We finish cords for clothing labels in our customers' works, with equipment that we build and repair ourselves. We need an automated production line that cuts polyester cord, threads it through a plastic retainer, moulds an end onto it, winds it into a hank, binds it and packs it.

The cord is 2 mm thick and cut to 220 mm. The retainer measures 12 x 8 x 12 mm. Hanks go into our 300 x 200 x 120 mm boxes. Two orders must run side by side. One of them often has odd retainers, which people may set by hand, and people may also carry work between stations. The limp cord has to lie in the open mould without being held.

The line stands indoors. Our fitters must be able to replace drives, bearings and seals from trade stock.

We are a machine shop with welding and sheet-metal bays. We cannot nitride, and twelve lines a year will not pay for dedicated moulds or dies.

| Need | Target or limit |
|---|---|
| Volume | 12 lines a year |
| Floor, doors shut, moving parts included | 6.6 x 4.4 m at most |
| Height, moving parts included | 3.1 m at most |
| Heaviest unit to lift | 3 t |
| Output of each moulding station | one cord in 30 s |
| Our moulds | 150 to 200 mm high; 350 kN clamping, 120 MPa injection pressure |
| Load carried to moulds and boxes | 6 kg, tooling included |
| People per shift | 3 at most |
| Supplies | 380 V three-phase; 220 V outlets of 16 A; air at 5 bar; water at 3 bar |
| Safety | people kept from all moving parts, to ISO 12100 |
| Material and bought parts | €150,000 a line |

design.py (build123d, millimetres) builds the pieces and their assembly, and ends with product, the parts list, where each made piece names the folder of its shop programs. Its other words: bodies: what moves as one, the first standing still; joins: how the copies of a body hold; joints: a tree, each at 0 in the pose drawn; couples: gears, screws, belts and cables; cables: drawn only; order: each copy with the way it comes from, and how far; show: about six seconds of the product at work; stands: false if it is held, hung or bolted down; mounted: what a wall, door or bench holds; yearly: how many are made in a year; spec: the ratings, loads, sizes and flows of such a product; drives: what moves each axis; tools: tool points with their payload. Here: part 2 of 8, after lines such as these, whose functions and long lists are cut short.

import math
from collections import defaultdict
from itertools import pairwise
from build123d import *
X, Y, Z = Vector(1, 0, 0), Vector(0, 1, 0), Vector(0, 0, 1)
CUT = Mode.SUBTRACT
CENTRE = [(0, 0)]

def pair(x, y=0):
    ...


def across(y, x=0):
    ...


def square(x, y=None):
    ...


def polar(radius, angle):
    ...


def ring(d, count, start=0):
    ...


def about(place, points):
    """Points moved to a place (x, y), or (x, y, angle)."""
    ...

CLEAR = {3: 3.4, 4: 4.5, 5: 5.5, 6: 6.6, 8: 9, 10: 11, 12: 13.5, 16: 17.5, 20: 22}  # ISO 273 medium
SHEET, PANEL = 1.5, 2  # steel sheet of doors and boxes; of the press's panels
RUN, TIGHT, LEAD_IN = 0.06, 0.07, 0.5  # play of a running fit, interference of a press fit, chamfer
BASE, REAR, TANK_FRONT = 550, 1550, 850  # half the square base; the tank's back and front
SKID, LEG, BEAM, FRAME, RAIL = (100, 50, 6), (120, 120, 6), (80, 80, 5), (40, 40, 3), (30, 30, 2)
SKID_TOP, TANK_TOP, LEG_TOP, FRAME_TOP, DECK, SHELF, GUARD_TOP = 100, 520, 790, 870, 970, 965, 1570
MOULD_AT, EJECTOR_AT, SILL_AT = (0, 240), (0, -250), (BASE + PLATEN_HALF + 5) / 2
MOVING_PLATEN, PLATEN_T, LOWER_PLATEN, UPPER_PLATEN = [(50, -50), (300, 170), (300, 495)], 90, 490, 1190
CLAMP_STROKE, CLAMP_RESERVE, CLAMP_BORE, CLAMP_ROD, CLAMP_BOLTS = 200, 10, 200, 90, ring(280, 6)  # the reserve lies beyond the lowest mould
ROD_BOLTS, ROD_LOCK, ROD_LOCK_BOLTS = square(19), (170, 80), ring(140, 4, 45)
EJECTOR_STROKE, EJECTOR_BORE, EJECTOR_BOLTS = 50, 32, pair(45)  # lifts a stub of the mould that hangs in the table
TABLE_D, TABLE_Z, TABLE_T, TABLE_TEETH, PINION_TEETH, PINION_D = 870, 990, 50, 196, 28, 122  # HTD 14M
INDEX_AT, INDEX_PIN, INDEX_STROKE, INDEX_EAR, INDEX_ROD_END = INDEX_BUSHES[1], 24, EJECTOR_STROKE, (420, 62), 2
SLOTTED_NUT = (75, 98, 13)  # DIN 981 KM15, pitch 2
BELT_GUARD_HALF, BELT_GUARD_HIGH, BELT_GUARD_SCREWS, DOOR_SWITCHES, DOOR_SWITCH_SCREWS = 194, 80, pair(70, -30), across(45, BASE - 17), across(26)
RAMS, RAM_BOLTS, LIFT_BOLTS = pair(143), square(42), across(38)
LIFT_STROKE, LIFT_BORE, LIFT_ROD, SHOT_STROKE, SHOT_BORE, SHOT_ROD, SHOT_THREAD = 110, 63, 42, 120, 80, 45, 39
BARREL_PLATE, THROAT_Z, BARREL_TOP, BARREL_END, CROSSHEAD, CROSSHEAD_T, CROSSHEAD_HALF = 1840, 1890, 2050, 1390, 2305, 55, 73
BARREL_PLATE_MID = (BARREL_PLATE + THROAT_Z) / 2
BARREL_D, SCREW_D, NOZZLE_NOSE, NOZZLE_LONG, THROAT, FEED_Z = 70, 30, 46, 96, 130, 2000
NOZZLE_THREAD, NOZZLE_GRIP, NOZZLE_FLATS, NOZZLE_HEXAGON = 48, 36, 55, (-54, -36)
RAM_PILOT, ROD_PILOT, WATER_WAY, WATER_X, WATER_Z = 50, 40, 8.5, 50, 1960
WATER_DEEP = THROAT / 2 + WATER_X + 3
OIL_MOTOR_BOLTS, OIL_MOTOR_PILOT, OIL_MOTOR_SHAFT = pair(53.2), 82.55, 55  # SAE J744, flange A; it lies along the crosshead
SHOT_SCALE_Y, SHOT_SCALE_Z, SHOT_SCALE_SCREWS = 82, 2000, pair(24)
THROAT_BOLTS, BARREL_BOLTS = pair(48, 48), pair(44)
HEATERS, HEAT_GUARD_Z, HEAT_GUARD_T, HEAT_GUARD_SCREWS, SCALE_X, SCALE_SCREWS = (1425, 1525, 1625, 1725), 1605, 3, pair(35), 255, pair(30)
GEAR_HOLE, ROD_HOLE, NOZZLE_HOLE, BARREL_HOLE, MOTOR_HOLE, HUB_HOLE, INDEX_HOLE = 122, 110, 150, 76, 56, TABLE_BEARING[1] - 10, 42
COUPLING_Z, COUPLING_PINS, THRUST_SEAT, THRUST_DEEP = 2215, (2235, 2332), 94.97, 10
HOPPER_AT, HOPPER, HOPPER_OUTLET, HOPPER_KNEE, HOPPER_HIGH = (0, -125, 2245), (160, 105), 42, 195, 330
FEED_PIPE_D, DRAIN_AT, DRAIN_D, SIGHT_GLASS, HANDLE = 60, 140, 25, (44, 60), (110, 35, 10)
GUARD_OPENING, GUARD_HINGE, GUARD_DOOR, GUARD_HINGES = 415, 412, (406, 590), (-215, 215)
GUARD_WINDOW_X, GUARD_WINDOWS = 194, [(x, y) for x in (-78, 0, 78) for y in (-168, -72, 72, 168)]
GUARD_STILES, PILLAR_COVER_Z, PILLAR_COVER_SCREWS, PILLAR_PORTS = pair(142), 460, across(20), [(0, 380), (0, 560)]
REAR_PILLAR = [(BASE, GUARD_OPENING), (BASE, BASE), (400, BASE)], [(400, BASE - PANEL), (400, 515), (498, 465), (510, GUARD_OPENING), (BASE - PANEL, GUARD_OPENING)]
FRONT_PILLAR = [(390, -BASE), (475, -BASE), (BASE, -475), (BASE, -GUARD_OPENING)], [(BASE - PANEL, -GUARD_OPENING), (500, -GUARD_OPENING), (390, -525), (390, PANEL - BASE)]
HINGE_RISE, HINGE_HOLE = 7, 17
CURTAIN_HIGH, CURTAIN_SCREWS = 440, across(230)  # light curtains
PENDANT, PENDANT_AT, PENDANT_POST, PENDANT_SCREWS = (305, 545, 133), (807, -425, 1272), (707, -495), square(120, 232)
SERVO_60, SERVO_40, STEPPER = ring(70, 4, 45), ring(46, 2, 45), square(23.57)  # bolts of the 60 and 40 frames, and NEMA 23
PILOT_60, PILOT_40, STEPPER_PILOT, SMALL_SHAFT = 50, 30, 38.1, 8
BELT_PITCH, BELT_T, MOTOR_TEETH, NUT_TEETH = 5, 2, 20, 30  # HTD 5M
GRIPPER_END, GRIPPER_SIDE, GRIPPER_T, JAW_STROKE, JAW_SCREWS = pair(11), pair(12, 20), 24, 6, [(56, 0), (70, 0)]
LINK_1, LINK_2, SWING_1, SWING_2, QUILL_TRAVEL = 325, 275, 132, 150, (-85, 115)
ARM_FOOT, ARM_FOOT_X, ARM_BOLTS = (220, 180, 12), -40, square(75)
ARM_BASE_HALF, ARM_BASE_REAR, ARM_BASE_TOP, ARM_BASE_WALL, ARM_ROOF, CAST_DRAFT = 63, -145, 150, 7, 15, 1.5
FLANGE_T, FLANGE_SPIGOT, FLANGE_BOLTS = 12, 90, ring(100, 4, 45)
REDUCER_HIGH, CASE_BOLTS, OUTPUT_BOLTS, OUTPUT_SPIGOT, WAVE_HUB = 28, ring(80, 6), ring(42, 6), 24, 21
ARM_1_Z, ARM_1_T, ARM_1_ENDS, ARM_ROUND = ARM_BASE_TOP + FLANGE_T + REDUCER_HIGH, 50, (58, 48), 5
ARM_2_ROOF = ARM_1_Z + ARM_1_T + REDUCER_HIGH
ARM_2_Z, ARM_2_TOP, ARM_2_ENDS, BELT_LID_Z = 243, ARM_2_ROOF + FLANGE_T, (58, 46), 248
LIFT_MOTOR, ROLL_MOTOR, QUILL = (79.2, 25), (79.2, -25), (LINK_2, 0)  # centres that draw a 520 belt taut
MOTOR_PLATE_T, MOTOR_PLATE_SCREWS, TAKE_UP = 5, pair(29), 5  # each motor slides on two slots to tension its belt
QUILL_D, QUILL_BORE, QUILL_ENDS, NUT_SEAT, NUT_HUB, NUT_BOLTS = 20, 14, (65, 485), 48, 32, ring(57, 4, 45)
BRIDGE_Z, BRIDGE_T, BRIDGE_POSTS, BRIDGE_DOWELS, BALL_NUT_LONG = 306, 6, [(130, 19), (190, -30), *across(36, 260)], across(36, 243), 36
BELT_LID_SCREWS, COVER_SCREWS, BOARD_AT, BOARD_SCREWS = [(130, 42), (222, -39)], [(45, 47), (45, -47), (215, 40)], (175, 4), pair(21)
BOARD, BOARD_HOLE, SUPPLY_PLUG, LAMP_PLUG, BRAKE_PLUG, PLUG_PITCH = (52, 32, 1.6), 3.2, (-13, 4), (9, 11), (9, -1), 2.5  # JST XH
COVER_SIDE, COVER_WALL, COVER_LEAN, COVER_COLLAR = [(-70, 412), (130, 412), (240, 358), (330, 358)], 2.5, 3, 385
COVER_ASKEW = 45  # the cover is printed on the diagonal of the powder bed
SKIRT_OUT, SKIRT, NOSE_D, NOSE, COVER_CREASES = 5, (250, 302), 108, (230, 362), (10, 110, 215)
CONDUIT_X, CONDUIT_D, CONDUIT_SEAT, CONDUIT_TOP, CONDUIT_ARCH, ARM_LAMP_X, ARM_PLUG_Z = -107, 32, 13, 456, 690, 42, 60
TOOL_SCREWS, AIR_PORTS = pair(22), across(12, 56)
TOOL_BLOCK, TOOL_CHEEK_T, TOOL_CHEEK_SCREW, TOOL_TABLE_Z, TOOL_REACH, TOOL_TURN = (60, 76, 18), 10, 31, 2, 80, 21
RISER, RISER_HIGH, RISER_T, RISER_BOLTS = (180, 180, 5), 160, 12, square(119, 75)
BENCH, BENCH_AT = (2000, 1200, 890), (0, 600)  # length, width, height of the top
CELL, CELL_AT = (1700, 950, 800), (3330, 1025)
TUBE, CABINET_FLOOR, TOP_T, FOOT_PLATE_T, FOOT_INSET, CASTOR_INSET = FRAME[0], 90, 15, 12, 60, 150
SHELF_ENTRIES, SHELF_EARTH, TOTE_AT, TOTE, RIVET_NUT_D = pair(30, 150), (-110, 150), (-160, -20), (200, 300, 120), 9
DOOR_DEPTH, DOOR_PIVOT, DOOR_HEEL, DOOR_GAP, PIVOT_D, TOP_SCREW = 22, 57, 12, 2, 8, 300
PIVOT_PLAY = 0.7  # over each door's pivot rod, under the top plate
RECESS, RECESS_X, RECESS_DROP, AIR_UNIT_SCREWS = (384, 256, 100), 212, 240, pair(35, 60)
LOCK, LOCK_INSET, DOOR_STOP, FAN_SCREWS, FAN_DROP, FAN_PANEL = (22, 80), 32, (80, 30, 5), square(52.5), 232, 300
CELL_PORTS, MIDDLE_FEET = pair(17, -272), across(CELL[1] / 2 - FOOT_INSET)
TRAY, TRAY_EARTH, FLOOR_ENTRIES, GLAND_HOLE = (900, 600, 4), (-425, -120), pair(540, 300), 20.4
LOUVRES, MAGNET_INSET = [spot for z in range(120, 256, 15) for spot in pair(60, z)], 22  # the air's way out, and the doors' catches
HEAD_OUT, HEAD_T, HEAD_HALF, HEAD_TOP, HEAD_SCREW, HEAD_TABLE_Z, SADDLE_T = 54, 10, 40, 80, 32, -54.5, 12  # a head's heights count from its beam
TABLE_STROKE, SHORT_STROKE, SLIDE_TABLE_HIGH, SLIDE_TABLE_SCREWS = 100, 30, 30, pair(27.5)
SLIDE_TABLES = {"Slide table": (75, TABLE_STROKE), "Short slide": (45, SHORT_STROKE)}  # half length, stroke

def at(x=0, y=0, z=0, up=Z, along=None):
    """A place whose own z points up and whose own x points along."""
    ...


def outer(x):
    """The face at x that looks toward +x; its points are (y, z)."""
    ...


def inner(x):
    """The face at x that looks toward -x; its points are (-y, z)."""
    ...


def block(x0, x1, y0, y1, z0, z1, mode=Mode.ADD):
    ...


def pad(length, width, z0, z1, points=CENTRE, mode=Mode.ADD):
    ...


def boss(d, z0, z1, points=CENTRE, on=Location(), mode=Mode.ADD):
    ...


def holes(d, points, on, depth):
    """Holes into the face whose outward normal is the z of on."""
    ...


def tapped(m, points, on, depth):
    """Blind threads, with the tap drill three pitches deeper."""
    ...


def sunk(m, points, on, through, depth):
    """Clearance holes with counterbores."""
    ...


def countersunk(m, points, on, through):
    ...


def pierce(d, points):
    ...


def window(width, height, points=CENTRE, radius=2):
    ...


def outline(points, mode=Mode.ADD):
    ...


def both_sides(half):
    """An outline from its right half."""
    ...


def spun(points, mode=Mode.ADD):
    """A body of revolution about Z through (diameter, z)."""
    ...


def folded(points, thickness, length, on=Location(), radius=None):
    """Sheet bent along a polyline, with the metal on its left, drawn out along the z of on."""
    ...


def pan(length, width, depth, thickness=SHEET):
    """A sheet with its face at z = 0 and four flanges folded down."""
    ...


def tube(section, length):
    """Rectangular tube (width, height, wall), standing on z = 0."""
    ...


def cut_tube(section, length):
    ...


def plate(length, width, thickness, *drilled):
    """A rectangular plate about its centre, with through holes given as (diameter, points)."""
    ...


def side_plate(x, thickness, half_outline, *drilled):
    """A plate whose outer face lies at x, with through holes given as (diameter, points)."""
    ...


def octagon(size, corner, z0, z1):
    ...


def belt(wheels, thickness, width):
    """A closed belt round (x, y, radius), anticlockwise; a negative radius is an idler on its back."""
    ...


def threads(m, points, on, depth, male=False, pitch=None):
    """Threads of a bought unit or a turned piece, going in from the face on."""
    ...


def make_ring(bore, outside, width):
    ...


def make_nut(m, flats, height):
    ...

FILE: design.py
def make_clamp_cylinder():
    floor = -65 - CLAMP_RESERVE - CLAMP_STROKE
    with BuildPart() as p:
        spun([(0, floor - 25), (240, floor - 25), (240, -30), (320, -30), (320, 0), (CLAMP_ROD + 0.1, 0), (CLAMP_ROD + 0.1, -30), (CLAMP_BORE, -30), (CLAMP_BORE, floor), (0, floor)])
        block(-30, 30, 110, 160, -95, -35)  # load-holding valve
        boss(24, 110, 140, on=at(z=floor - 10, up=Y))  # transducer's plug
        holes(CLEAR[20], CLAMP_BOLTS, at(), 30)
    return p.part


def make_rod_lock():
    d, high = ROD_LOCK
    with BuildPart() as p:  # springs grip the clamp's rod unless oil holds them off
        add(make_ring(CLAMP_ROD + 0.1, d, high))
        sunk(10, ROD_LOCK_BOLTS, at(z=high), high, high - 10)
    return p.part


def piston(bore, z0, z1, rod, end):
    boss(bore - 0.1, z0, z1)
    boss(rod, z1, end)


def make_clamp_piston():
    with BuildPart() as p:
        piston(CLAMP_BORE, -65 - CLAMP_RESERVE, -30 - CLAMP_RESERVE, CLAMP_ROD, FRAME_TOP - LOWER_PLATEN)
        holes(20, ROD_BOLTS, at(z=FRAME_TOP - LOWER_PLATEN), 36)
    return p.part


def make_ejector_cylinder():
    with BuildPart() as p:
        pad(115, 60, -15, 0)
        pad(60, 60, -45 - EJECTOR_STROKE, -15)
        holes(20.1, CENTRE, at(), 15)
        holes(EJECTOR_BORE, CENTRE, at(z=-15), 15 + EJECTOR_STROKE)
        holes(CLEAR[8], EJECTOR_BOLTS, at(), 15)
    return p.part


def make_ejector_rod():
    with BuildPart() as p:
        piston(EJECTOR_BORE, -30 - INDEX_STROKE, -15 - INDEX_STROKE, 20, INDEX_ROD_END)
        boss(12, INDEX_ROD_END, INDEX_ROD_END + 16)
    return p.part


INDEX_SHANK, INDEX_LONG, INDEX_TAPER = INDEX_PIN - 0.04, TABLE_Z - FRAME_TOP - 1 - INDEX_ROD_END, (4, 10)


def make_index_pin():
    with BuildPart() as p:  # screwed on the rod of its cylinder; its taper draws the table into line, and a second one is the ejector
        spun([(0, 0), (INDEX_SHANK, 0), (INDEX_SHANK, INDEX_LONG - INDEX_TAPER[1]), (INDEX_SHANK - INDEX_TAPER[0], INDEX_LONG), (0, INDEX_LONG)])
        tapped(12, CENTRE, at(up=-Z), 20)
    return p.part


def button_station(x1, caps):
    with BuildPart() as p:
        block(-60, x1, -75, 0, -32, 32)
        for x, d in caps:
            boss(26, 32, 42, [(x, -38)])
            boss(d, 42, 50, [(x, -38)])
        sunk(5, pair(45), at(0, -75, 0, -Y), 75, 69)
    return p.part


def make_left_palm_station():
    return button_station(60, [(0, 44)])


def make_right_palm_station():
    return button_station(130, [(0, 44), (85, 40)])


# ---------------------------------------------------------------- press: injection unit
def make_lift_cylinder():
    cap, top = 305, 345
    with BuildPart() as p:
        octagon(115, 8, 0, 40)
        boss(84, 40, cap)
        octagon(108, 8, cap, top)
        boss(14, 40, top + 12, square(40))
        boss(22, top, top + 10, square(40))
        boss(64, top, top + 14)
        holes(LIFT_ROD + 0.1, CENTRE, at(z=top + 14), 54)
        holes(LIFT_BORE, CENTRE, at(z=cap), 140 + LIFT_STROKE)
        holes(12, LIFT_BOLTS, at(up=-Z), 25)
    return p.part


LIFT_TOP = BARREL_PLATE - UPPER_PLATEN - PLATEN_T


def make_lift_rod():
    with BuildPart() as p:
        piston(LIFT_BORE, 165, 305, LIFT_ROD, LIFT_TOP)
        holes(20, CENTRE, at(z=LIFT_TOP), 45)
    return p.part


def make_barrel_plate():
    thick = THROAT_Z - BARREL_PLATE
    with BuildPart() as p:  # a lobe for each cylinder, waisted beside the throat
        with BuildSketch() as lobes:
            outline(both_sides([(THROAT / 2, -THROAT / 2), (THROAT / 2 + 12, -THROAT / 2 + 14), (RAMS[1][0] - 58, -THROAT / 2 + 14), (RAMS[1][0] - 46, -THROAT / 2), (186, -THROAT / 2), (210, -41),
                                (210, 41), (186, THROAT / 2), (RAMS[1][0] - 46, THROAT / 2), (RAMS[1][0] - 58, THROAT / 2 - 14), (THROAT / 2 + 12, THROAT / 2 - 14), (THROAT / 2, THROAT / 2)]))
            fillet(lobes.vertices(), 6)
            pierce(BARREL_HOLE, CENTRE)
            pierce(CLEAR[12], [h for ram in RAMS for h in about(ram, RAM_BOLTS)] + THROAT_BOLTS)
        extrude(amount=thick)
        sunk(20, RAMS, at(z=thick), thick, 22)
        holes(RAM_PILOT, RAMS, at(z=thick), 4)
        tapped(5, HEAT_GUARD_SCREWS, at(0, -THROAT / 2, thick / 2, -Y), 15)
        tapped(5, SCALE_SCREWS, at(210, 0, thick / 2, X), 13)
        tapped(4, CENTRE, at(0, THROAT / 2, thick / 2, Y), 11)
    return p.part


def make_feed_throat():
    high, water = BARREL_TOP - THROAT_Z, WATER_Z - THROAT_Z
    with BuildPart() as p:
        pad(THROAT, THROAT, 0, high)
        holes(BARREL_HOLE, CENTRE, at(z=high), high / 2)
        holes(BARREL_HOLE + 1, CENTRE, at(up=-Z), high / 2)
        holes(50, CENTRE, at(0, -THROAT / 2, FEED_Z - THROAT_Z, -Y), THROAT / 2)
        tapped(12, THROAT_BOLTS, at(up=-Z, along=-X), 24)
        tapped(6, BARREL_BOLTS, at(z=high), 14)
        tapped(5, SHOT_SCALE_SCREWS, at(0, THROAT / 2, SHOT_SCALE_Z - THROAT_Z, Y), 13)
        for ports, face in ((pair(WATER_X), at(0, THROAT / 2, water, Y)), ([(-WATER_X, 0)], at(THROAT / 2, 0, water, X))):  # water runs round three sides
            holes(10, ports, face, 12)
            holes(WATER_WAY, ports, face, WATER_DEEP)
    return p.part


def make_water_nipple():
    with BuildPart() as p:
        add(make_nut(6, 14, 6))
        spun([(6, -9), (10, -9), (10, 6), (9, 6), (9, 24), (6, 24)])
    return p.part


def make_water_plug():
    with BuildPart() as p:
        spun([(0, -8), (10, -8), (10, 0), (14, 0), (14, 3), (0, 3)])
    return p.part


NOZZLE_SEAT = threads(NOZZLE_THREAD, CENTRE, at(z=BARREL_END + 5, up=-Z), NOZZLE_GRIP, pitch=2)
NOZZLE_NECK = threads(NOZZLE_THREAD, CENTRE, at(z=NOZZLE_GRIP + 4), NOZZLE_GRIP, True, 2)
BARREL_THREAD = threads(SLOTTED_NUT[0], CENTRE, at(z=BARREL_PLATE - 18, up=-Z), 22, True, 2)


def make_barrel():
    top, seat, thread = BARREL_TOP + 12, BARREL_HOLE - RUN, SLOTTED_NUT[0]
    with BuildPart() as p:  # the flange takes the injection force, and a nut under the barrel plate that of the nozzle; the screws only clock the feed hole
        spun([(NOZZLE_THREAD, BARREL_END + 5), (NOZZLE_THREAD + 2, BARREL_END + 5), (NOZZLE_THREAD + 2, BARREL_END), (BARREL_D - 2, BARREL_END), (BARREL_D, BARREL_END + 1),
              (BARREL_D, BARREL_PLATE - 20), (thread, BARREL_PLATE - 18), (thread, BARREL_PLATE + 8), (seat, BARREL_PLATE + 10), (seat, BARREL_TOP), (104, BARREL_TOP), (104, top),
              (SCREW_D, top), (SCREW_D, BARREL_END + NOZZLE_NOSE), (NOZZLE_THREAD, BARREL_END + NOZZLE_NOSE)])
        holes(28, CENTRE, at(0, -seat / 2, FEED_Z, -Y), seat / 2)
        holes(CLEAR[6], BARREL_BOLTS, at(z=top), 12)
    return p.part


def make_nozzle():
    tip, neck, nose = -NOZZLE_LONG, NOZZLE_THREAD, NOZZLE_THREAD - 3
    low, high = NOZZLE_HEXAGON
    with BuildPart() as p:
        spun([(4.5, tip), (12, tip), (28, tip + 14), (28, low), (62, low + 4), (62, high), (74, high), (74, -1), (neck, -1), (neck, NOZZLE_GRIP + 2.5), (nose, NOZZLE_GRIP + 4),
              (nose, NOZZLE_NOSE), (12, NOZZLE_NOSE), (12, tip + 34), (4.5, tip + 34)])
        with BuildSketch(Plane.XY.offset(low)):
            Circle(37)
            RegularPolygon(NOZZLE_FLATS / 2, 6, major_radius=False, mode=CUT)
        extrude(amount=high - low, mode=CUT)
    return p.part


def make_band_heater():
    return make_ring(BARREL_D, 80, 94)


def make_heat_guard():
    high, half, front = THROAT_Z - HEAT_GUARD_Z, 62, -THROAT / 2 - HEAT_GUARD_T
    with BuildPart() as p:
        folded([(-half, 15), (-half, front), (half, front), (half, 15)], HEAT_GUARD_T, BARREL_PLATE - HEAT_GUARD_Z - 2)
        block(10 - half, half - 10, front, front + HEAT_GUARD_T, 0, high)
        holes(CLEAR[5], HEAT_GUARD_SCREWS, at(0, front, BARREL_PLATE_MID - HEAT_GUARD_Z, -Y), HEAT_GUARD_T)
        holes(7, [h for z in (75, 115, 155, 195) for h in pair(35, z)], at(0, front, 0, -Y), HEAT_GUARD_T)
    return p.part


def make_shot_cylinder():
    cap, top = 215, 262
    with BuildPart() as p:
        octagon(122, 12, 0, 40)
        octagon(104, 26, 40, cap)
        octagon(122, 12, cap, top)
        boss(14, 40, top + 14, square(44))
        boss(22, top, top + 11, square(44))
        boss(90, top, top + 22)
        with BuildSketch(Plane.XY.offset(80)):
            outline(both_sides([(40, -50), (40, -60), (24, -72), (24, -105)]))
        extrude(amount=100)
        boss(66, 70, 190, [(0, -110)])
        for z in (66, 178):
            boss(76, z, z + 16, [(0, -110)])
        boss(58, 194, 200, [(0, -110)])
        holes(42, [(0, -110)], at(z=200), 140)
        for z in (20, cap + 23):
            boss(34, -66, 66, on=at(z=z, up=Y))
        boss(16, -42, 42, across(32, -72), at(z=130, up=X))
        spun([(34, -3), (RAM_PILOT - 1, -3), (RAM_PILOT - RUN, LEAD_IN - 3), (RAM_PILOT - RUN, 0), (34, 0)])
        holes(SHOT_ROD + 0.1, CENTRE, at(z=top + 22), 69)
        holes(SHOT_BORE, CENTRE, at(z=cap), 50 + SHOT_STROKE)
        holes(12, RAM_BOLTS, at(up=-Z), 25)
    return p.part


def make_shot_rod():
    shoulder = CROSSHEAD - THROAT_Z
    with BuildPart() as p:
        piston(SHOT_BORE, 165, 215, SHOT_ROD, shoulder)
        boss(SHOT_THREAD, shoulder, shoulder + 92)
        spun([(0, shoulder), (ROD_PILOT - RUN, shoulder), (ROD_PILOT - RUN, shoulder + 40), (SHOT_THREAD, shoulder + 42), (0, shoulder + 42)])
    return p.part


def make_crosshead():
    with BuildPart() as p:
        with BuildSketch() as plan:
            outline(both_sides([(55, -CROSSHEAD_HALF), (205, -32), (205, 32), (55, CROSSHEAD_HALF)]))
            fillet(plan.vertices(), 6)
            pierce(ROD_PILOT, RAMS)
            pierce(MOTOR_HOLE, CENTRE)
        extrude(amount=CROSSHEAD_T)
        holes(THRUST_SEAT, CENTRE, at(up=-Z), THRUST_DEEP)  # thrust bearing 51310
        holes(OIL_MOTOR_PILOT, CENTRE, at(z=CROSSHEAD_T), 7)
        tapped(12, OIL_MOTOR_BOLTS, at(z=CROSSHEAD_T), 20)
        holes(11, CENTRE, at(0, CROSSHEAD_HALF, COUPLING_PINS[1] - CROSSHEAD, Y), 2 * CROSSHEAD_HALF)  # the motor pin's way in, at half height
        tapped(5, SHOT_SCALE_SCREWS, at(0, CROSSHEAD_HALF, CROSSHEAD_T / 2, Y), 13)
    return p.part


def make_oil_motor():
    with BuildPart() as p:
        with BuildSketch():
            SlotOverall(132, 90)
        extrude(amount=14)
        boss(82, 14, 60)
        for z0, z1 in ((60, 88), (90, 118), (120, 190)):
            octagon(106, 24, z0, z1)
        boss(100, 60, 130)
        spun([(0, -6), (OIL_MOTOR_PILOT - 2, -6), (OIL_MOTOR_PILOT - RUN, -5), (OIL_MOTOR_PILOT - RUN, 0), (0, 0)])
        holes(25.1, CENTRE, at(z=-6, up=-Z), 46)
        boss(20, 14, 190, OIL_MOTOR_BOLTS, mode=CUT)
        holes(CLEAR[12], OIL_MOTOR_BOLTS, at(z=14), 14)
    return p.part


def make_oil_motor_shaft():
    pin = COUPLING_PINS[1] - CROSSHEAD - CROSSHEAD_T
    with BuildPart() as p:
        boss(25, -OIL_MOTOR_SHAFT, 40)
        holes(10, CENTRE, at(0, 20, pin, Y), 40)
    return p.part


def make_screw_coupling():
    shoulder, low, top = CROSSHEAD + THRUST_DEEP - 31, COUPLING_Z, COUPLING_PINS[1] + 16
    with BuildPart() as p:
        spun([(SCREW_D - 1, low), (SCREW_D - 2, low + LEAD_IN), (SCREW_D - 2, low + 42), (25.1, low + 42), (25.1, top), (48, top), (49, top - LEAD_IN), (49, shoulder + 14), (50.02, shoulder + 13),
              (50.02, shoulder), (80, shoulder), (80, low + 55), (124, low + 45), (124, low + 30), (80, low + 30), (80, low)])
        for z, side in zip(COUPLING_PINS, (X, Y)):
            holes(10, CENTRE, at(*(side * 40 + Z * z), side), 80)
    return p.part


def make_pin(d, length):
    with BuildPart() as p:
        spun([(0, 0), (0.8 * d, 0), (d, d / 10), (d, length - d / 10), (0.8 * d, length), (0, length)])
    return p.part


def make_plasticising_screw():
    tip, land, lead = BARREL_END + NOZZLE_NOSE - 6 + SHOT_STROKE, SCREW_D - 0.2, 30
    flights, last = [], FEED_Z + SHOT_STROKE + 20
    for k, z in enumerate(range(tip + 70, last, lead)):
        root = 25 - k * 0.3
        flights += [(root, z - lead + 3), (root, z), (land, z), (land, z + 3)]
    with BuildPart() as p:
        spun([(0, tip), (land, tip + 25), (land, tip + 43), *flights, (land, COUPLING_Z - 15), (45, COUPLING_Z - 15), (45, COUPLING_Z),
              (SCREW_D - 2.1, COUPLING_Z), (SCREW_D - 2.1, COUPLING_Z + 42), (0, COUPLING_Z + 42)])
        block(-4, 4, -15, -9, tip, last - 10, CUT)
        holes(10, CENTRE, at(20, 0, COUPLING_PINS[0], X), 40)
    return p.part


def make_height_transducer():
    with BuildPart() as p:
        block(210, 215, -38, 38, -15, 15)
        block(215, SCALE_X, -10, 10, -15, 15)
        boss(44, -55, 160, [(SCALE_X, 0)])
        boss(10, -90, -55, [(SCALE_X, 0)])
        block(SCALE_X - 10, SCALE_X + 16, -40, 12, -100, -90)
        holes(CLEAR[5], SCALE_SCREWS, at(215, 0, 0, X), 5)
    return p.part


def make_shot_scale():
    with BuildPart() as p:  # reads the screw's stroke
        block(-16, 16, THROAT / 2, SHOT_SCALE_Y + 16, THROAT_Z + 5, BARREL_TOP + 50)
        block(-31, 31, THROAT / 2, THROAT / 2 + 5, SHOT_SCALE_Z - 10, SHOT_SCALE_Z + 10)
        holes(6.1, [(0, SHOT_SCALE_Y)], at(z=BARREL_TOP + 50), SHOT_STROKE + 45)
        holes(CLEAR[5], SHOT_SCALE_SCREWS, at(0, THROAT / 2 + 5, SHOT_SCALE_Z, Y), 5)
    return p.part


def make_shot_scale_rod():
    eye = CROSSHEAD + CROSSHEAD_T / 2
    with BuildPart() as p:
        boss(6, BARREL_TOP + 10, eye, [(0, SHOT_SCALE_Y)])
        block(-8, 8, CROSSHEAD_HALF, SHOT_SCALE_Y + 7, eye - 10, eye + 10)
        block(-31, 31, CROSSHEAD_HALF, CROSSHEAD_HALF + 5, eye - 10, eye + 10)
        holes(CLEAR[5], SHOT_SCALE_SCREWS, at(0, CROSSHEAD_HALF + 5, eye, Y), 5)
    return p.part


def hopper_slope(out):
    """The inner face of a funnel wall, from the middle of its lower edge."""
    slope = Vector(0, HOPPER_OUTLET - out, HOPPER_KNEE).normalized()
    normal = X.cross(slope)
    return at(*(-Y * HOPPER_OUTLET + slope * (-normal.Z * SHEET / slope.Z)), normal, X)


def hopper_wall(out, half):
    face = hopper_slope(out)
    foot, outlet, half = face.position, HOPPER_OUTLET - 0.35, half - 0.3
    slant = (Vector(0, -out, HOPPER_KNEE) - foot).length
    knee = outlet + (half - outlet) * (slant - 2) / slant
    folded([(foot.Y, foot.Z), (-out, HOPPER_KNEE), (-out, HOPPER_HIGH)], SHEET, 2 * half, at(-half, up=X))
    with BuildSketch(Plane(face)) as corners:
        for s in (-1, 1):
            outline([(s * outlet, 0), (s * half, 0), (s * half, slant - 2), (s * knee, slant - 2)])
    extrude(corners.sketch, 2 * SHEET, both=True, mode=CUT)


def make_hopper_front():
    with BuildPart() as p:
        hopper_wall(HOPPER[1], HOPPER[0])
        with BuildSketch(Plane(hopper_slope(HOPPER[1]))):
            with Locations((0, 50)):
                RectangleRounded(*SIGHT_GLASS, 6)
        extrude(amount=SHEET, mode=CUT)
    return p.part


def make_hopper_back():
    with BuildPart() as p:
        hopper_wall(HOPPER[1], HOPPER[0])
    return p.part


def make_hopper_side():
    with BuildPart() as p:
        hopper_wall(*HOPPER)
        pad(2 * (HOPPER[1] + SHEET), SHEET, HOPPER_KNEE + 4, HOPPER_HIGH, [(0, -HOPPER[0] - SHEET / 2)])
    return p.part


def make_sight_glass():
    return plate(SIGHT_GLASS[0] + 24, SIGHT_GLASS[1] + 24, 3)


def make_hopper_flange():
    with BuildPart() as p:
        with BuildSketch():
            RectangleRounded(120, 140, 8)
            SlotOverall(78, 46, rotation=90, mode=CUT)
        extrude(amount=4)
    return p.part


FEED_FROM, FEED_TO = Vector(0, MOULD_AT[1] - THROAT / 2, FEED_Z), Vector(HOPPER_AT) - Z * 4
FEED_SLOPE = (FEED_TO - FEED_FROM).get_angle(-Y)


def make_feed_pipe():
    length = (FEED_TO - FEED_FROM).length
    with BuildPart() as p:
        boss(FEED_PIPE_D, -50, length + 50)
        holes(FEED_PIPE_D - 8, CENTRE, at(z=length + 50), length + 100)
        holes(DRAIN_D, CENTRE, at(-FEED_PIPE_D / 2, 0, DRAIN_AT, -X), FEED_PIPE_D / 2)
        split(bisect_by=Plane((0, 0, 0), z_dir=Z.rotate(Axis.Y, -FEED_SLOPE)))
        split(bisect_by=Plane((0, 0, length), z_dir=-Z.rotate(Axis.Y, 90 - FEED_SLOPE)))
    return p.part


def make_feed_drain():
    down = at(up=-X)
    with BuildPart() as p:  # empties the hopper
        boss(FEED_PIPE_D + 6, -24, 24)
        block(-52, 0, -27, 27, -24, 24)
        boss(44, 52, 85, on=down)
        boss(54, 85, 100, on=down)
        boss(FEED_PIPE_D, -24, 24, mode=CUT)
        boss(DRAIN_D, 0, 95, on=down, mode=CUT)
    return p.part


def make_hopper_lid():
    with BuildPart() as p:
        pan(2 * HOPPER[0] + 9, 2 * HOPPER[1] + 9, 14)
    return p.part


def make_bow_handle():
    span, rise, d = HANDLE
    with BuildPart() as p:
        with BuildLine(Plane.XZ):
            FilletPolyline((-span / 2, 0), (-span / 2, rise), (span / 2, rise), (span / 2, 0), radius=1.5 * d)
        with BuildSketch():
            with Locations((-span / 2, 0)):
                Circle(d / 2)
        sweep()
    return p.part


# ---------------------------------------------------------------- press: guards and pendant
def pillar_skin(points):
    with BuildPart() as p:
        folded(points, PANEL, GUARD_TOP - DECK - PANEL)
    return p.part


def pillar_cap(outer, inner):
    with BuildPart() as p:
        with BuildSketch():
            outline(outer + inner[1:-1])
        extrude(amount=PANEL)
    return p.part


def make_rear_pillar():
    return pillar_skin(REAR_PILLAR[0])


def liner_face():
    a, b = (Vector(p) for p in REAR_PILLAR[1][1:3])
    return at(*((a + b) / 2), (b - a).cross(Z).normalized(), b - a)


def make_rear_pillar_liner():
    with BuildPart() as p:
        add(pillar_skin(REAR_PILLAR[1]))
        holes(GLAND_HOLE, [*PILLAR_PORTS, (0, PILLAR_COVER_Z)], liner_face(), PANEL)
        holes(2.4, about((0, PILLAR_COVER_Z), PILLAR_COVER_SCREWS), liner_face(), PANEL)
    return p.part


def make_pillar_cover():
    with BuildPart() as p:
        with BuildSketch():
            SlotOverall(86, 36, rotation=90)
            pierce(CLEAR[3], PILLAR_COVER_SCREWS)
        extrude(amount=PANEL)
    return p.part


def make_rear_pillar_cap():
    return pillar_cap(*REAR_PILLAR)


def make_front_pillar():
    return pillar_skin(FRONT_PILLAR[0])


def curtain_seat(side=1):
    """The middle of a front pillar's slanted inner face, above the deck."""
    x, y, _ = (Vector(FRONT_PILLAR[1][1]) + Vector(FRONT_PILLAR[1][2])) / 2
    return at(side * x, y, (GUARD_TOP - DECK - PANEL) / 2, Y - X * side, -X - Y * side)


def make_front_pillar_liner():
    with BuildPart() as p:
        add(pillar_skin(FRONT_PILLAR[1]))
        holes(2.4, CURTAIN_SCREWS, curtain_seat(), PANEL)
    return p.part


def make_press_curtain():
    with BuildPart() as p:
        pad(28, CURTAIN_HIGH + 36, 0, 2)
        pad(16, CURTAIN_HIGH, 0, 10)
        boss(28, -CURTAIN_HIGH / 2, CURTAIN_HIGH / 2, on=at(z=17, up=Y))
        holes(CLEAR[3], CURTAIN_SCREWS, at(z=2), 2)
    return p.part


def make_front_pillar_cap():
    return pillar_cap(*FRONT_PILLAR)


def make_guard_side_rail():
    """Two of these also bear the tray in each cabinet."""
    return cut_tube(RAIL, 2 * GUARD_OPENING)


def make_guard_rear_rail():
    return cut_tube(RAIL, 2 * REAR_PILLAR[0][-1][0])


def make_guard_door():
    with BuildPart() as p:
        with BuildSketch():
            with Locations((GUARD_HINGE / 2, 0)):
                RectangleRounded(*GUARD_DOOR, 3)
            window(256, 226, across(128, GUARD_WINDOW_X), 3)
        extrude(amount=-4)
    return p.part


def make_guard_stile():
    return plate(16, GUARD_DOOR[1] - 4, 4)


def make_guard_lattice():
    with BuildPart() as p:
        with BuildSketch():
            RectangleRounded(290, 520, 3)
            window(58, 68, GUARD_WINDOWS, 10)
        extrude(amount=-SHEET)
    return p.part


def make_guard_pane():
    return plate(250, 440, 3)

def make_hinge_leaf():
    pin = at(z=HINGE_RISE, up=Y)
    with BuildPart() as p:
        block(-26, -3, -30, 30, 0, 4)
        boss(12, -30, 30, on=pin)
        boss(13, -12.2, 12.2, on=pin, mode=CUT)
        boss(6, -13, 13, on=pin)
        holes(CLEAR[5], [(-HINGE_HOLE, 0)], at(z=4), 4)
    return p.part


def make_hinge_flap():
    pin = at(z=HINGE_RISE, up=Y)
    with BuildPart() as p:
        block(7, 26, -30, 30, 0, 4)
        block(0, 7, -12, 12, 1, 4)
        boss(12, -12, 12, on=pin)
        boss(6.1, -12, 12, on=pin, mode=CUT)
        holes(CLEAR[5], [(HINGE_HOLE, 0)], at(z=4), 4)
    return p.part


def make_door_switch():
    with BuildPart() as p:  # holds a guard door shut, and stops the press when it opens
        pad(25, 66, 0, 4)
        pad(25, 40, 0, 28)
        holes(CLEAR[4], DOOR_SWITCH_SCREWS, at(z=4), 4)
    return p.part


def make_pendant_arm():
    with BuildPart() as p:
        tube((90, 60, 4), PENDANT_POST[0] - BASE + 45)
        holes(25, CENTRE, at(0, 30, PENDANT_POST[0] - BASE, Y), 4)
    return p.part


def make_pendant_post():
    return make_ring(70, 76, PENDANT_AT[2] - PENDANT[1] / 2 - FRAME_TOP + 10)


def make_pendant_box():
    vents = [(x, y) for x in (-70, -20, 20, 95) for y in range(-207, 208, 18)]
    with BuildPart() as p:
        pan(*PENDANT, PANEL)
        pad(32, 7, -PANEL, 0, vents, CUT)
        holes(CLEAR[5], PENDANT_SCREWS, at(), PANEL)
        holes(40, CENTRE, at(PENDANT_AT[0] - PENDANT_POST[0], -PENDANT[1] / 2, PENDANT_POST[1] - PENDANT_AT[1], -Y), PANEL)
        holes(24, [(70, -238)], at(), PANEL)
    return p.part


def make_pendant_rim():
    with BuildPart() as p:
        with BuildSketch():
            RectangleRounded(*PENDANT[:2], 4)
            window(PENDANT[0] - 44, PENDANT[1] - 60, radius=4)
        extrude(amount=PANEL)
    return p.part


def make_press_controller():
    with BuildPart() as p:  # on the pendant's far side
        pad(270, 500, 0, 18)
        pad(200, 150, 17, 18, [(0, 130)], CUT)
        holes(5, PENDANT_SCREWS, at(up=-Z), 15)
    return p.part


# ---------------------------------------------------------------- motors, pulleys and grippers
def servo(size, length, pilot, shaft, bolts, m):
    """The face lies at z = 0, the shaft points down, and the encoder is under the cap."""
    with BuildPart() as p:
        octagon(size, 2, 0, 6)
        octagon(size, 0.2 * size + 5.5, 6, length - 22)
        boss(size - 4, length - 22, length)
        spun([(0, -2.5), (pilot - 1, -2.5), (pilot - 0.02, LEAD_IN - 2.5), (pilot - 0.02, 0), (0, 0)])
        holes(shaft + 0.1, CENTRE, at(z=30), 33)
        holes(CLEAR[m], bolts, at(z=6), 6)
    return p.part


def flatted_shaft(length):
    with BuildPart() as p:
        boss(SMALL_SHAFT, -length, 30)
        block(3, 5, -4, 4, -length, -6, CUT)
    return p.part


def make_arm_servo():
    return servo(60, 96, PILOT_60, 14, SERVO_60, 5)


def make_arm_servo_rotor():
    with BuildPart() as p:
        boss(14, -30, 30)
        block(0, 9, -2.5, 2.5, -25, -10)  # key DIN 6885, 5 x 5
        holes(5, CENTRE, at(z=-30, up=-Z), 15)  # centre hole DIN 332 D M5
    return p.part


def make_stepper():
    with BuildPart() as p:
        octagon(57, 3, 0, 56)
        boss(STEPPER_PILOT, -1.6, 0)
        holes(SMALL_SHAFT + 0.1, CENTRE, at(z=30), 33)
        holes(4, STEPPER, at(up=-Z), 10)
    return p.part


def pulley_radius(teeth):
    return teeth * BELT_PITCH / math.pi / 2 - 0.57


def pulley(teeth, bore, width):
    with BuildPart() as p:
        with BuildSketch():
            Circle(pulley_radius(teeth))
            pierce(3, ring(2 * pulley_radius(teeth) - 1, teeth))
            pierce(bore, CENTRE)
        extrude(amount=width)
        if bore == SMALL_SHAFT:
            block(3, 5, -4, 4, 0, width)
    return p.part


def flanged_pulley(teeth, bore, width):
    with BuildPart() as p:
        add(pulley(teeth, bore, width))
        with Locations((0, 0, -1), (0, 0, width)):
            add(make_ring(bore + 4, 2 * pulley_radius(teeth) + 6, 1))
    return p.part


def make_gripper():
    with BuildPart() as p:
        pad(38, GRIPPER_T, 0, 50)
        pad(26, 16.1, 38, 46.1, mode=CUT)
        pad(26, 8.1, 46, 50, mode=CUT)
        boss(8, 0, 10, [(0, 10), (0, 28)], inner(-19))  # speed controllers
        pad(4, 4, 0, 34, pair(19.5, 7) + pair(19.5, -7), CUT)  # grooves for reed switches
        holes(4, GRIPPER_END, at(up=-Z), 9)
        holes(CLEAR[4], GRIPPER_SIDE, at(0, -GRIPPER_T / 2, 0, -Y), GRIPPER_T)
    return p.part


JAW_BACK = at(12, up=X, along=Z)


def make_gripper_jaw():
    with BuildPart() as p:
        block(JAW_STROKE, 13, -4, 8, 38.05, 46.05)
        block(-6, JAW_STROKE, 4.5, 8, 38.05, 46.05)
        block(JAW_STROKE, 12, -4, 4, 46, 75)
        holes(3, JAW_SCREWS, JAW_BACK, 4.5)
    return p.part


def module(length, width, height):
    """A cabinet unit with a mounting ear at each end and a terminal strip."""
    with BuildPart() as p:
        pad(length + 24, min(width, 40), 0, 3)
        pad(length, width, 0, height - 10)
        pad(length - 20, 12, height - 10, height)
        holes(CLEAR[4], pair(length / 2 + 6), at(z=3), 3)
    return p.part


def unit_screws(units):
    return [h for size, place in units.values() for h in about(place, pair(size[0] / 2 + 6))]


# ---------------------------------------------------------------- SCARA
def link_plan(length, ends, z, inset=0):
    """The outline of a link: two circles and their tangents."""
    r0, r1 = (r - inset for r in ends)
    angle = math.degrees(math.acos((r0 - r1) / length))
    with BuildSketch(Plane.XY.offset(z)) as plan:
        with BuildLine():
            root = ThreePointArc(polar(r0, angle), (-r0, 0), polar(r0, -angle))
            tip = ThreePointArc(*about((length, 0), [polar(r1, -angle), (r1, 0), polar(r1, angle)]))
            Line(root @ 1, tip @ 0)
            Line(tip @ 1, root @ 0)
        make_face()
    return plan.sketch


def arm_base_body(inset, z0, z1, radius):
    with BuildPart() as p:
        for z in (z0, z1):
            less = inset + (z - ARM_FOOT[2]) * math.tan(math.radians(CAST_DRAFT))
            half, rear = ARM_BASE_HALF - less, ARM_BASE_REAR + less
            with BuildSketch(Plane.XY.offset(z)) as plan:
                with BuildLine():
                    Polyline((0, half), (rear, half), (rear, -half), (0, -half))
                    ThreePointArc((0, -half), (half, 0), (0, half))
                make_face()
                fillet(plan.vertices().group_by(Axis.X)[0], 20 - less)
        loft(ruled=True)
        fillet(p.edges().group_by(Axis.Z)[-1], radius)
    return p.part


def arm_base_casting(stock=0):
    """The outside of the base as cast, with stock on its foot and its top."""
    length, width, thick = ARM_FOOT
    with BuildPart() as p:
        with BuildSketch(Plane.XY.offset(thick)):
            with Locations((ARM_FOOT_X, 0)):
                RectangleRounded(length, width, 12)
        extrude(amount=-thick - stock, taper=-CAST_DRAFT)
        add(arm_base_body(0, thick - 1, ARM_BASE_TOP, 3))
        fillet(p.faces().filter_by(Plane.XY).sort_by(Axis.Z)[1].inner_wires()[0].edges(), 3)
        if stock:
            add(arm_base_body(3.2, ARM_BASE_TOP - 1, ARM_BASE_TOP + stock, 0.5))
    return p.part


def make_arm_base():
    top = at(z=ARM_BASE_TOP)
    with BuildPart() as p:
        add(arm_base_casting())
        add(arm_base_body(ARM_BASE_WALL, -5, ARM_BASE_TOP - ARM_ROOF, 4), mode=CUT)
        holes(FLANGE_SPIGOT, CENTRE, top, ARM_ROOF + 0.5)
        holes(CONDUIT_D, [(CONDUIT_X, 0)], top, CONDUIT_SEAT)
        holes(CONDUIT_D - 5, [(CONDUIT_X, 0)], top, ARM_ROOF + 0.5)
        tapped(5, FLANGE_BOLTS, top, 9)
        holes(CLEAR[8], ARM_BOLTS, at(ARM_FOOT_X, 0, ARM_FOOT[2]), ARM_FOOT[2])
        holes(20, CENTRE, at(ARM_BASE_REAR, 0, ARM_PLUG_Z, -X), 12)
    return p.part


def make_arm_connector():
    with BuildPart() as p:
        spun([(0, -12), (20, -12), (20, 0), (30, 0), (30, 5), (25, 5), (25, 22), (20, 22), (20, 10), (0, 10)])
    return p.part


def make_motor_flange():
    spigot = FLANGE_SPIGOT - RUN
    with BuildPart() as p:
        spun([(PILOT_60, LEAD_IN), (PILOT_60 + 1, 0), (85, 0), (85, -3), (spigot - 1, -3), (spigot, LEAD_IN - 3), (spigot, 0), (113, 0), (113, FLANGE_T - 1), (111, FLANGE_T),
              (PILOT_60 + 1, FLANGE_T), (PILOT_60, FLANGE_T - LEAD_IN)])
        for d, points in ((5, SERVO_60), (4, CASE_BOLTS), (CLEAR[5], FLANGE_BOLTS)):
            holes(d, points, at(z=FLANGE_T), FLANGE_T)
    return p.part


def make_reducer_case():
    with BuildPart() as p:
        spun([(44, -3), (PILOT_60 - 1, -3), (PILOT_60 - 0.02, LEAD_IN - 3), (PILOT_60 - 0.02, 0), (90, 0), (90, 10), (70, 10), (70, 24), (56.1, 24), (56.1, 14), (44, 14)])
        holes(CLEAR[4], CASE_BOLTS, at(z=10), 10)
    return p.part


def make_flexspline():
    with BuildPart() as p:
        spun([(42, 2), (43.8, 2), (43.8, 14.05), (56, 14.05), (56, REDUCER_HIGH), (OUTPUT_SPIGOT - RUN, REDUCER_HIGH), (OUTPUT_SPIGOT - RUN, REDUCER_HIGH + 3 - LEAD_IN),
              (OUTPUT_SPIGOT - 1, REDUCER_HIGH + 3), (0, REDUCER_HIGH + 3), (0, WAVE_HUB + 6), (21, WAVE_HUB + 6), (21, 14.05), (42, 14.05)])
        holes(5, OUTPUT_BOLTS, at(z=REDUCER_HIGH), 10)
    return p.part


def make_wave_generator():
    """It is keyed, and a screw draws its hub down on the shaft's end."""
    with BuildPart() as p:
        spun([(14, 2), (41.9, 2), (41.9, 13), (20, 13), (20, WAVE_HUB), (CLEAR[5], WAVE_HUB), (CLEAR[5], 30 - FLANGE_T), (14, 30 - FLANGE_T)])
        block(0, 9.3, -2.5, 2.5, 2, 13.5, CUT)
    return p.part


def make_first_arm():
    top, under = at(z=ARM_1_T), at(LINK_1, up=-Z)
    with BuildPart() as p:
        extrude(link_plan(LINK_1, ARM_1_ENDS, 0), ARM_1_T)
        fillet(p.edges().filter_by(Plane.XY), ARM_ROUND)
        for z, depth, x0, x1, half in ((0, 41, 40, 160, 45), (0, 41, 166, 287, 41), (ARM_1_T, -3, 95, 255, 28)):
            with BuildSketch(Plane.XY.offset(z)):
                with Locations(((x0 + x1) / 2, 0)):
                    RectangleRounded(x1 - x0, 2 * half, 14)
            extrude(amount=depth, mode=CUT)
        for face in (top, under):
            holes(62, CENTRE, face, 8)
            holes(OUTPUT_SPIGOT, CENTRE, face, ARM_1_T)
            holes(CLEAR[5], OUTPUT_BOLTS, face, ARM_1_T)
    return p.part


def make_second_arm():
    top = at(z=ARM_2_TOP)
    with BuildPart() as p:
        extrude(link_plan(LINK_2, ARM_2_ENDS, ARM_2_Z), ARM_2_TOP - ARM_2_Z)
        with BuildSketch(Plane.XY.offset(ARM_2_Z)) as pocket:
            add(link_plan(LINK_2, ARM_2_ENDS, 0, 5))
            pierce(12, BELT_LID_SCREWS)
            fillet([v for screw in BELT_LID_SCREWS for v in pocket.vertices().sort_by_distance((*screw, 0))[:2]], 8.5)
        extrude(amount=ARM_2_ROOF - ARM_2_Z, mode=CUT)
        extrude(link_plan(LINK_2, ARM_2_ENDS, ARM_2_Z, 3), BELT_LID_Z - ARM_2_Z, mode=CUT)
        for d, points in ((PILOT_60, CENTRE), (5, SERVO_60), (4, CASE_BOLTS), (PILOT_40, [ROLL_MOTOR]), (NUT_SEAT, [QUILL]), (CLEAR[3], COVER_SCREWS),
                          (4, about(ROLL_MOTOR, MOTOR_PLATE_SCREWS) + about(QUILL, NUT_BOLTS) + BRIDGE_POSTS), (6, BRIDGE_DOWELS)):
            holes(d, points, top, FLANGE_T)
        tapped(3, [(x, -y) for x, y in BELT_LID_SCREWS], at(z=BELT_LID_Z, up=-Z), 8)
    return p.part


def make_belt_lid():
    with BuildPart() as p:
        with BuildSketch():
            add(link_plan(LINK_2, ARM_2_ENDS, 0, 3.4))
            split(bisect_by=Plane.YZ.offset(54))
            pierce(NUT_HUB + 6, [QUILL])
            pierce(CLEAR[3], BELT_LID_SCREWS)
        extrude(amount=-SHEET)
    return p.part


def make_nut_bridge():
    with BuildPart() as p:
        with BuildSketch() as plan:
            outline([(43, 14), (57, 2), (112, 2), (150, -42), (272, -42), (290, -35), (310, -18), (310, 18), (290, 35), (272, 42), (234, 42), (224, 34), (190, 34), (105, 48), (57, 48), (43, 36)])
            fillet(plan.vertices(), 3)
            pierce(PILOT_40, [LIFT_MOTOR])
            pierce(42, [QUILL])
            pierce(4, about(LIFT_MOTOR, MOTOR_PLATE_SCREWS) + about(QUILL, NUT_BOLTS))
            pierce(6, BRIDGE_DOWELS)
            pierce(3, about(BOARD_AT, BOARD_SCREWS))
            pierce(CLEAR[4], BRIDGE_POSTS)
        extrude(amount=BRIDGE_T)
    return p.part


def make_bridge_spacer():
    high = BRIDGE_Z - ARM_2_TOP
    with BuildPart() as p:
        add(make_nut(4, 8, high))
        boss(4, -8, high - 10)
    return p.part


def make_motor_plate():
    with BuildPart() as p:
        with BuildSketch() as plan:
            outline(both_sides([(21, -20), (38, -8), (38, 8), (21, 20)]))
            fillet(plan.vertices(), 2)
            pierce(PILOT_40, CENTRE)
            pierce(4, SERVO_40)
            with Locations(*MOTOR_PLATE_SCREWS):
                SlotCenterToCenter(TAKE_UP, CLEAR[4], mode=CUT)
        extrude(amount=MOTOR_PLATE_T)
    return p.part


def make_nut_housing():
    with BuildPart() as p:
        spun([(40.1, -12), (NUT_SEAT - 1, -12), (NUT_SEAT - 0.02, LEAD_IN - 12), (NUT_SEAT - 0.02, 0), (66, 0), (66, 6), (40.1, 6)])
        holes(CLEAR[4], NUT_BOLTS, at(z=6), 6)
    return p.part


def rotary_nut(hub, length=18):
    with BuildPart() as p:
        spun([(QUILL_D + RUN, -hub), (NUT_HUB, -hub), (NUT_HUB, 0), (40, 0), (40, length), (QUILL_D + RUN, length)])
    return p.part


def make_ball_nut():
    with BuildPart() as p:  # its sleeve stands out of the cover and stops the upper collar, as the spline nut's hub stops the lower one
        add(rotary_nut(20, BALL_NUT_LONG))
        add(make_ring(QUILL_D + 1, QUILL_D + 6, COVER_COLLAR + 2 - BRIDGE_Z - BRIDGE_T))
    return p.part


def make_quill_belt():
    return belt([(*LIFT_MOTOR, pulley_radius(MOTOR_TEETH)), (*QUILL, pulley_radius(NUT_TEETH))], BELT_T, 10)


def cover_body(inset):
    with BuildPart() as p:
        loft([link_plan(LINK_2, ARM_2_ENDS, ARM_2_TOP, inset), link_plan(LINK_2, ARM_2_ENDS, 420, inset + COVER_LEAN)], ruled=True)
        with BuildSketch(Plane.XZ) as above:
            outline([*about((0, -1.05 * inset), COVER_SIDE), (COVER_SIDE[-1][0], 430), (COVER_SIDE[0][0], 430)])
            fillet([above.vertices().sort_by_distance((*bend, 0))[0] for bend in COVER_SIDE[1:3]], 60)
        extrude(amount=70, both=True, mode=CUT)
        crown = p.faces().filter_by(lambda face: face.normal_at().Z > 0.5)
        fillet([e for e in crown.edges() if sum(e in face.edges() for face in crown) == 1], 12 - inset)
    return p.part


def make_arm_cover():
    top, (hem, ledge), (chin, brow) = COVER_SIDE[0][1], SKIRT, NOSE
    with BuildPart() as p:
        add(cover_body(0))
        loft([link_plan(LINK_2, ARM_2_ENDS, z, inset) for z, inset in ((hem, -SKIRT_OUT), (ledge, -SKIRT_OUT), (ledge + 8, 3))], ruled=True)
        with BuildPart(mode=Mode.PRIVATE) as nose:
            spun([(0, chin), (NOSE_D - 8, chin), (NOSE_D, chin + 8), (NOSE_D, ledge), (NOSE_D - 10, ledge + 8), (NOSE_D - 12, brow - 6), (NOSE_D - 24, brow), (50, brow),
                  (50, COVER_COLLAR - 12), (40, COVER_COLLAR - 12), (40, COVER_COLLAR), (0, COVER_COLLAR)])
        with Locations(QUILL):
            add(nose.part)
        add(cover_body(COVER_WALL), mode=CUT)
        extrude(link_plan(LINK_2, ARM_2_ENDS, ARM_2_TOP, -0.6), chin - ARM_2_TOP, mode=CUT)
        for x in COVER_CREASES:
            half = ARM_2_ENDS[0] + SKIRT_OUT - (ARM_2_ENDS[0] - ARM_2_ENDS[1]) * x / LINK_2
            pad(2, 3, hem, ledge + 2, across(half + 0.3, x), CUT)
        for x, y in COVER_SCREWS:
            pad(9, 12, ARM_2_TOP, ARM_2_TOP + 14, [(x, y + math.copysign(1.5, y))])
        boss(2.3, ARM_2_TOP, ARM_2_TOP + 11, COVER_SCREWS, mode=CUT)
        holes(QUILL_D + 8, [QUILL], at(z=COVER_COLLAR), 45)
        holes(12.2, [(ARM_LAMP_X, 0)], at(z=top), 5)
        holes(7, AIR_PORTS, at(z=top), 5)
    with BuildPart() as askew:
        add(p.part, rotation=(0, 0, COVER_ASKEW))
        holes(25, CENTRE, at(z=top), 5)
    return askew.part


def make_arm_lamp():
    with BuildPart() as p:
        spun([(0, -12), (12, -12), (12, 0), (20, 0), (20, 12), (14, 19), (0, 21)])
    return p.part


def make_conduit_gland():
    with BuildPart() as p:
        spun([(19, -8), (24.8, -8), (24.8, 0), (42, 0), (42, 10), (36, 10), (36, 28), (29, 28), (29, 4), (19, 4)])
    return p.part


def make_conduit_tube():
    length, seat = CONDUIT_TOP - ARM_BASE_TOP, CONDUIT_D + TIGHT
    with BuildPart() as p:
        spun([(29, -CONDUIT_SEAT), (seat - 1, -CONDUIT_SEAT), (seat, 1 - CONDUIT_SEAT), (seat, 0), (35, 0), (35, length), (29, length)])
    return p.part


def make_signal_board():
    return plate(*BOARD, (BOARD_HOLE, BOARD_SCREWS))  # feeds the lamp and the brake


def make_tool_hub():
    with BuildPart() as p:
        spun([(QUILL_D, 0), (56, 0), (56, 8), (33, 8), (33, 28), (QUILL_D, 28)])
        holes(CLEAR[5], TOOL_SCREWS, at(z=8), 8)
    return p.part


TOOL_FACE = TOOL_BLOCK[0] / 2 + TOOL_CHEEK_T
TOOL_SIDE_GRIP = TOOL_FACE + SLIDE_TABLE_HIGH - GRIPPER_T / 2  # from the middle gripper


def make_tool_block():
    length, width, thick = TOOL_BLOCK
    with BuildPart() as p:
        block(-length / 2, length / 2, -TOOL_REACH - GRIPPER_T / 2, width / 2, -thick, 0)
        holes(QUILL_BORE, CENTRE, at(), thick)
        tapped(5, TOOL_SCREWS, at(), 10)
        sunk(4, about((0, -TOOL_REACH), GRIPPER_END), at(), thick, 5)
        for face in (outer(length / 2), inner(-length / 2)):
            tapped(5, pair(TOOL_CHEEK_SCREW, -thick / 2), face, 13)
    return p.part


def make_tool_cheek():
    half = TOOL_BLOCK[1] / 2
    with BuildPart() as p:
        side_plate(TOOL_FACE, TOOL_CHEEK_T, [(24, -42), (half, -24), (half, 8), (24, 44)], (CLEAR[5], pair(TOOL_CHEEK_SCREW, -TOOL_BLOCK[2] / 2)))
        countersunk(5, table_screws(TOOL_TABLE_Z), inner(TOOL_BLOCK[0] / 2), TOOL_CHEEK_T)
    return p.part


def tool_arm_holes(side):
    """On a short slide's table: the holes that hold the arm, and those of its gripper."""
    return gripper_on_table(SLIDE_TABLES["Short slide"][0]), [(TOOL_TABLE_Z + z, side * TOOL_REACH + x) for x, z in GRIPPER_SIDE]


def make_tool_arm():
    root, grip = tool_arm_holes(1)
    with BuildPart() as p:
        with BuildSketch():
            outline([(22, -22), (44, -22), (44, 30), (34, TOOL_REACH + 20), (8, TOOL_REACH + 20), (8, TOOL_REACH - 24), (22, 24)])
            pierce(CLEAR[4], root)
            pierce(4, grip)
        extrude(amount=HEAD_T / 2, both=True)
    return p.part


def make_riser_tube():
    return cut_tube(RISER, RISER_HIGH - 2 * RISER_T)


def make_riser_foot():
    return plate(262, 196, RISER_T, (CLEAR[8], RISER_BOLTS), (120, CENTRE))


def make_riser_head():
    return plate(ARM_FOOT[0], 196, RISER_T, (8, ARM_BOLTS), (100, CENTRE))


# ---------------------------------------------------------------- cabinets
def frame_high(size):
    return size[2] - TOP_T - CABINET_FLOOR


def rail_screws(length):
    return [-length / 2 + TOP_SCREW, length / 2 - TOP_SCREW]


def top_screws(size):
    """The screws of a cabinet's two top plates."""
    length, width, _ = size
    return [h for x in rail_screws(length) for h in across((width - TUBE) / 2, x)] + [h for y in rail_screws(width) for h in pair((length - TUBE) / 2, y)]


def rivet_nut_seats(points, on):
    with Locations(on), Locations(*points):
        CounterSinkHole(RIVET_NUT_D / 2, RIVET_NUT_D / 2 + 1, FRAME[2], 90)


def cabinet_rail(side):
    """Its own x points outward."""
    with BuildPart() as p:
        tube(FRAME, side - 2 * TUBE)
        top = at(0, TUBE / 2, side / 2 - TUBE, Y)
        holes(PIVOT_D + 0.3, across(side / 2 - DOOR_PIVOT, (TUBE - DOOR_DEPTH) / 2), top, TUBE)
        rivet_nut_seats([(0, y) for y in rail_screws(side)], top)
    return p.part


def door_size(size, side):
    return side / 2 - DOOR_PIVOT + DOOR_HEEL - 3, frame_high(size) - 2 * TUBE - 2 * DOOR_GAP


def recess_at(size, up):
    return RECESS_X, up * (frame_high(size) / 2 + TOP_T - RECESS_DROP)


def cabinet_door(size, side, recess=0, locked=True):
    """Its origin lies on the outer face, before the pivot."""
    width, height = door_size(size, side)
    with BuildPart() as leaf:
        pan(width, height, DOOR_DEPTH)
    with BuildPart() as p:
        with Locations((width / 2 - DOOR_HEEL, 0)):
            add(leaf.part)
        holes(PIVOT_D + 0.4, CENTRE, at(0, height / 2, -DOOR_DEPTH / 2, Y), height)
        with BuildSketch():
            if locked:
                with Locations((width - DOOR_HEEL - LOCK_INSET, 0)):
                    RectangleRounded(*LOCK, 2)
            if recess:
                with Locations(recess_at(size, recess)):
                    RectangleRounded(RECESS[0] - 6, RECESS[1] - 6, 2)
        extrude(amount=-SHEET, mode=CUT)
    return p.part


def cabinet_panel(size, width, fan=False, louvres=False):
    with BuildPart() as p:
        pan(width, frame_high(size) - 2 * TUBE, DOOR_DEPTH)
        if fan:
            face = at(0, frame_high(size) / 2 + TOP_T - FAN_DROP)
            holes(114, CENTRE, face, SHEET)
            holes(CLEAR[4], FAN_SCREWS, face, SHEET)
        if louvres:
            pad(100, 6, -SHEET, 0, LOUVRES, CUT)
    return p.part


def make_bench_leg():
    return cut_tube(FRAME, frame_high(BENCH))


def make_bench_long_rail():
    return cabinet_rail(BENCH[0])


def make_bench_end_rail():
    return cabinet_rail(BENCH[1])


def make_bench_door():
    return cabinet_door(BENCH, BENCH[0])


def make_bench_air_door():
    return cabinet_door(BENCH, BENCH[0], 1, locked=False)


def make_bench_end_door():
    return cabinet_door(BENCH, BENCH[1])


def make_bench_fan_panel():
    return cabinet_panel(BENCH, FAN_PANEL, True)


def make_bench_filler_panel():
    return cabinet_panel(BENCH, BENCH[1] / 2 - TUBE - FAN_PANEL - 3)


def make_bench_end_panel():
    return cabinet_panel(BENCH, BENCH[1] - 2 * TUBE, louvres=True)


def make_bench_back_panel():
    return cabinet_panel(BENCH, BENCH[0] / 2 - TUBE)


def make_cell_leg():
    return cut_tube(FRAME, frame_high(CELL))


def make_cell_long_rail():
    return cabinet_rail(CELL[0])


def make_cell_end_rail():
    with BuildPart() as p:
        tube(FRAME, CELL[1] - 2 * TUBE)
        rivet_nut_seats([(0, y) for y in rail_screws(CELL[1])], at(0, TUBE / 2, CELL[1] / 2 - TUBE, Y))
        holes(CLEAR[12], MIDDLE_FEET, at(0, -TUBE / 2, CELL[1] / 2 - TUBE, -Y), FRAME[2])  # for the stems of the middle feet
    return p.part


def make_cell_door():
    return cabinet_door(CELL, CELL[0])


def make_cell_air_door():
    return cabinet_door(CELL, CELL[0], -1)


def make_cell_fan_panel():
    with BuildPart() as p:
        add(cabinet_panel(CELL, FAN_PANEL, True))
        holes(GLAND_HOLE, CELL_PORTS, at(), SHEET)
    return p.part


def make_blanking_plug():
    with BuildPart() as p:
        spun([(0, -8), (20, -8), (20, 0), (24, 0), (22, 3), (0, 3)])
    return p.part


def make_cell_filler_panel():
    return cabinet_panel(CELL, CELL[1] - 2 * TUBE - FAN_PANEL)


def make_cell_end_panel():
    return cabinet_panel(CELL, CELL[1] - 2 * TUBE, louvres=True)


def make_cell_back_panel():
    return cabinet_panel(CELL, CELL[0] / 2 - TUBE)


def make_bench_pivot_rod():
    with BuildPart() as p:
        boss(PIVOT_D, 0, frame_high(BENCH) - PIVOT_PLAY)
    return p.part


def make_cell_pivot_rod():
    with BuildPart() as p:
        boss(PIVOT_D, 0, frame_high(CELL) - PIVOT_PLAY)
    return p.part


def cabinet_floor(size):
    with BuildPart() as p:
        add(plate(size[0] - 2 * TUBE + 20, size[1] - 2 * TUBE + 20, SHEET, (GLAND_HOLE, FLOOR_ENTRIES)))
        pad(TUBE + 2, TUBE + 2, 0, SHEET, square((size[0] - TUBE) / 2, (size[1] - TUBE) / 2), CUT)
    return p.part
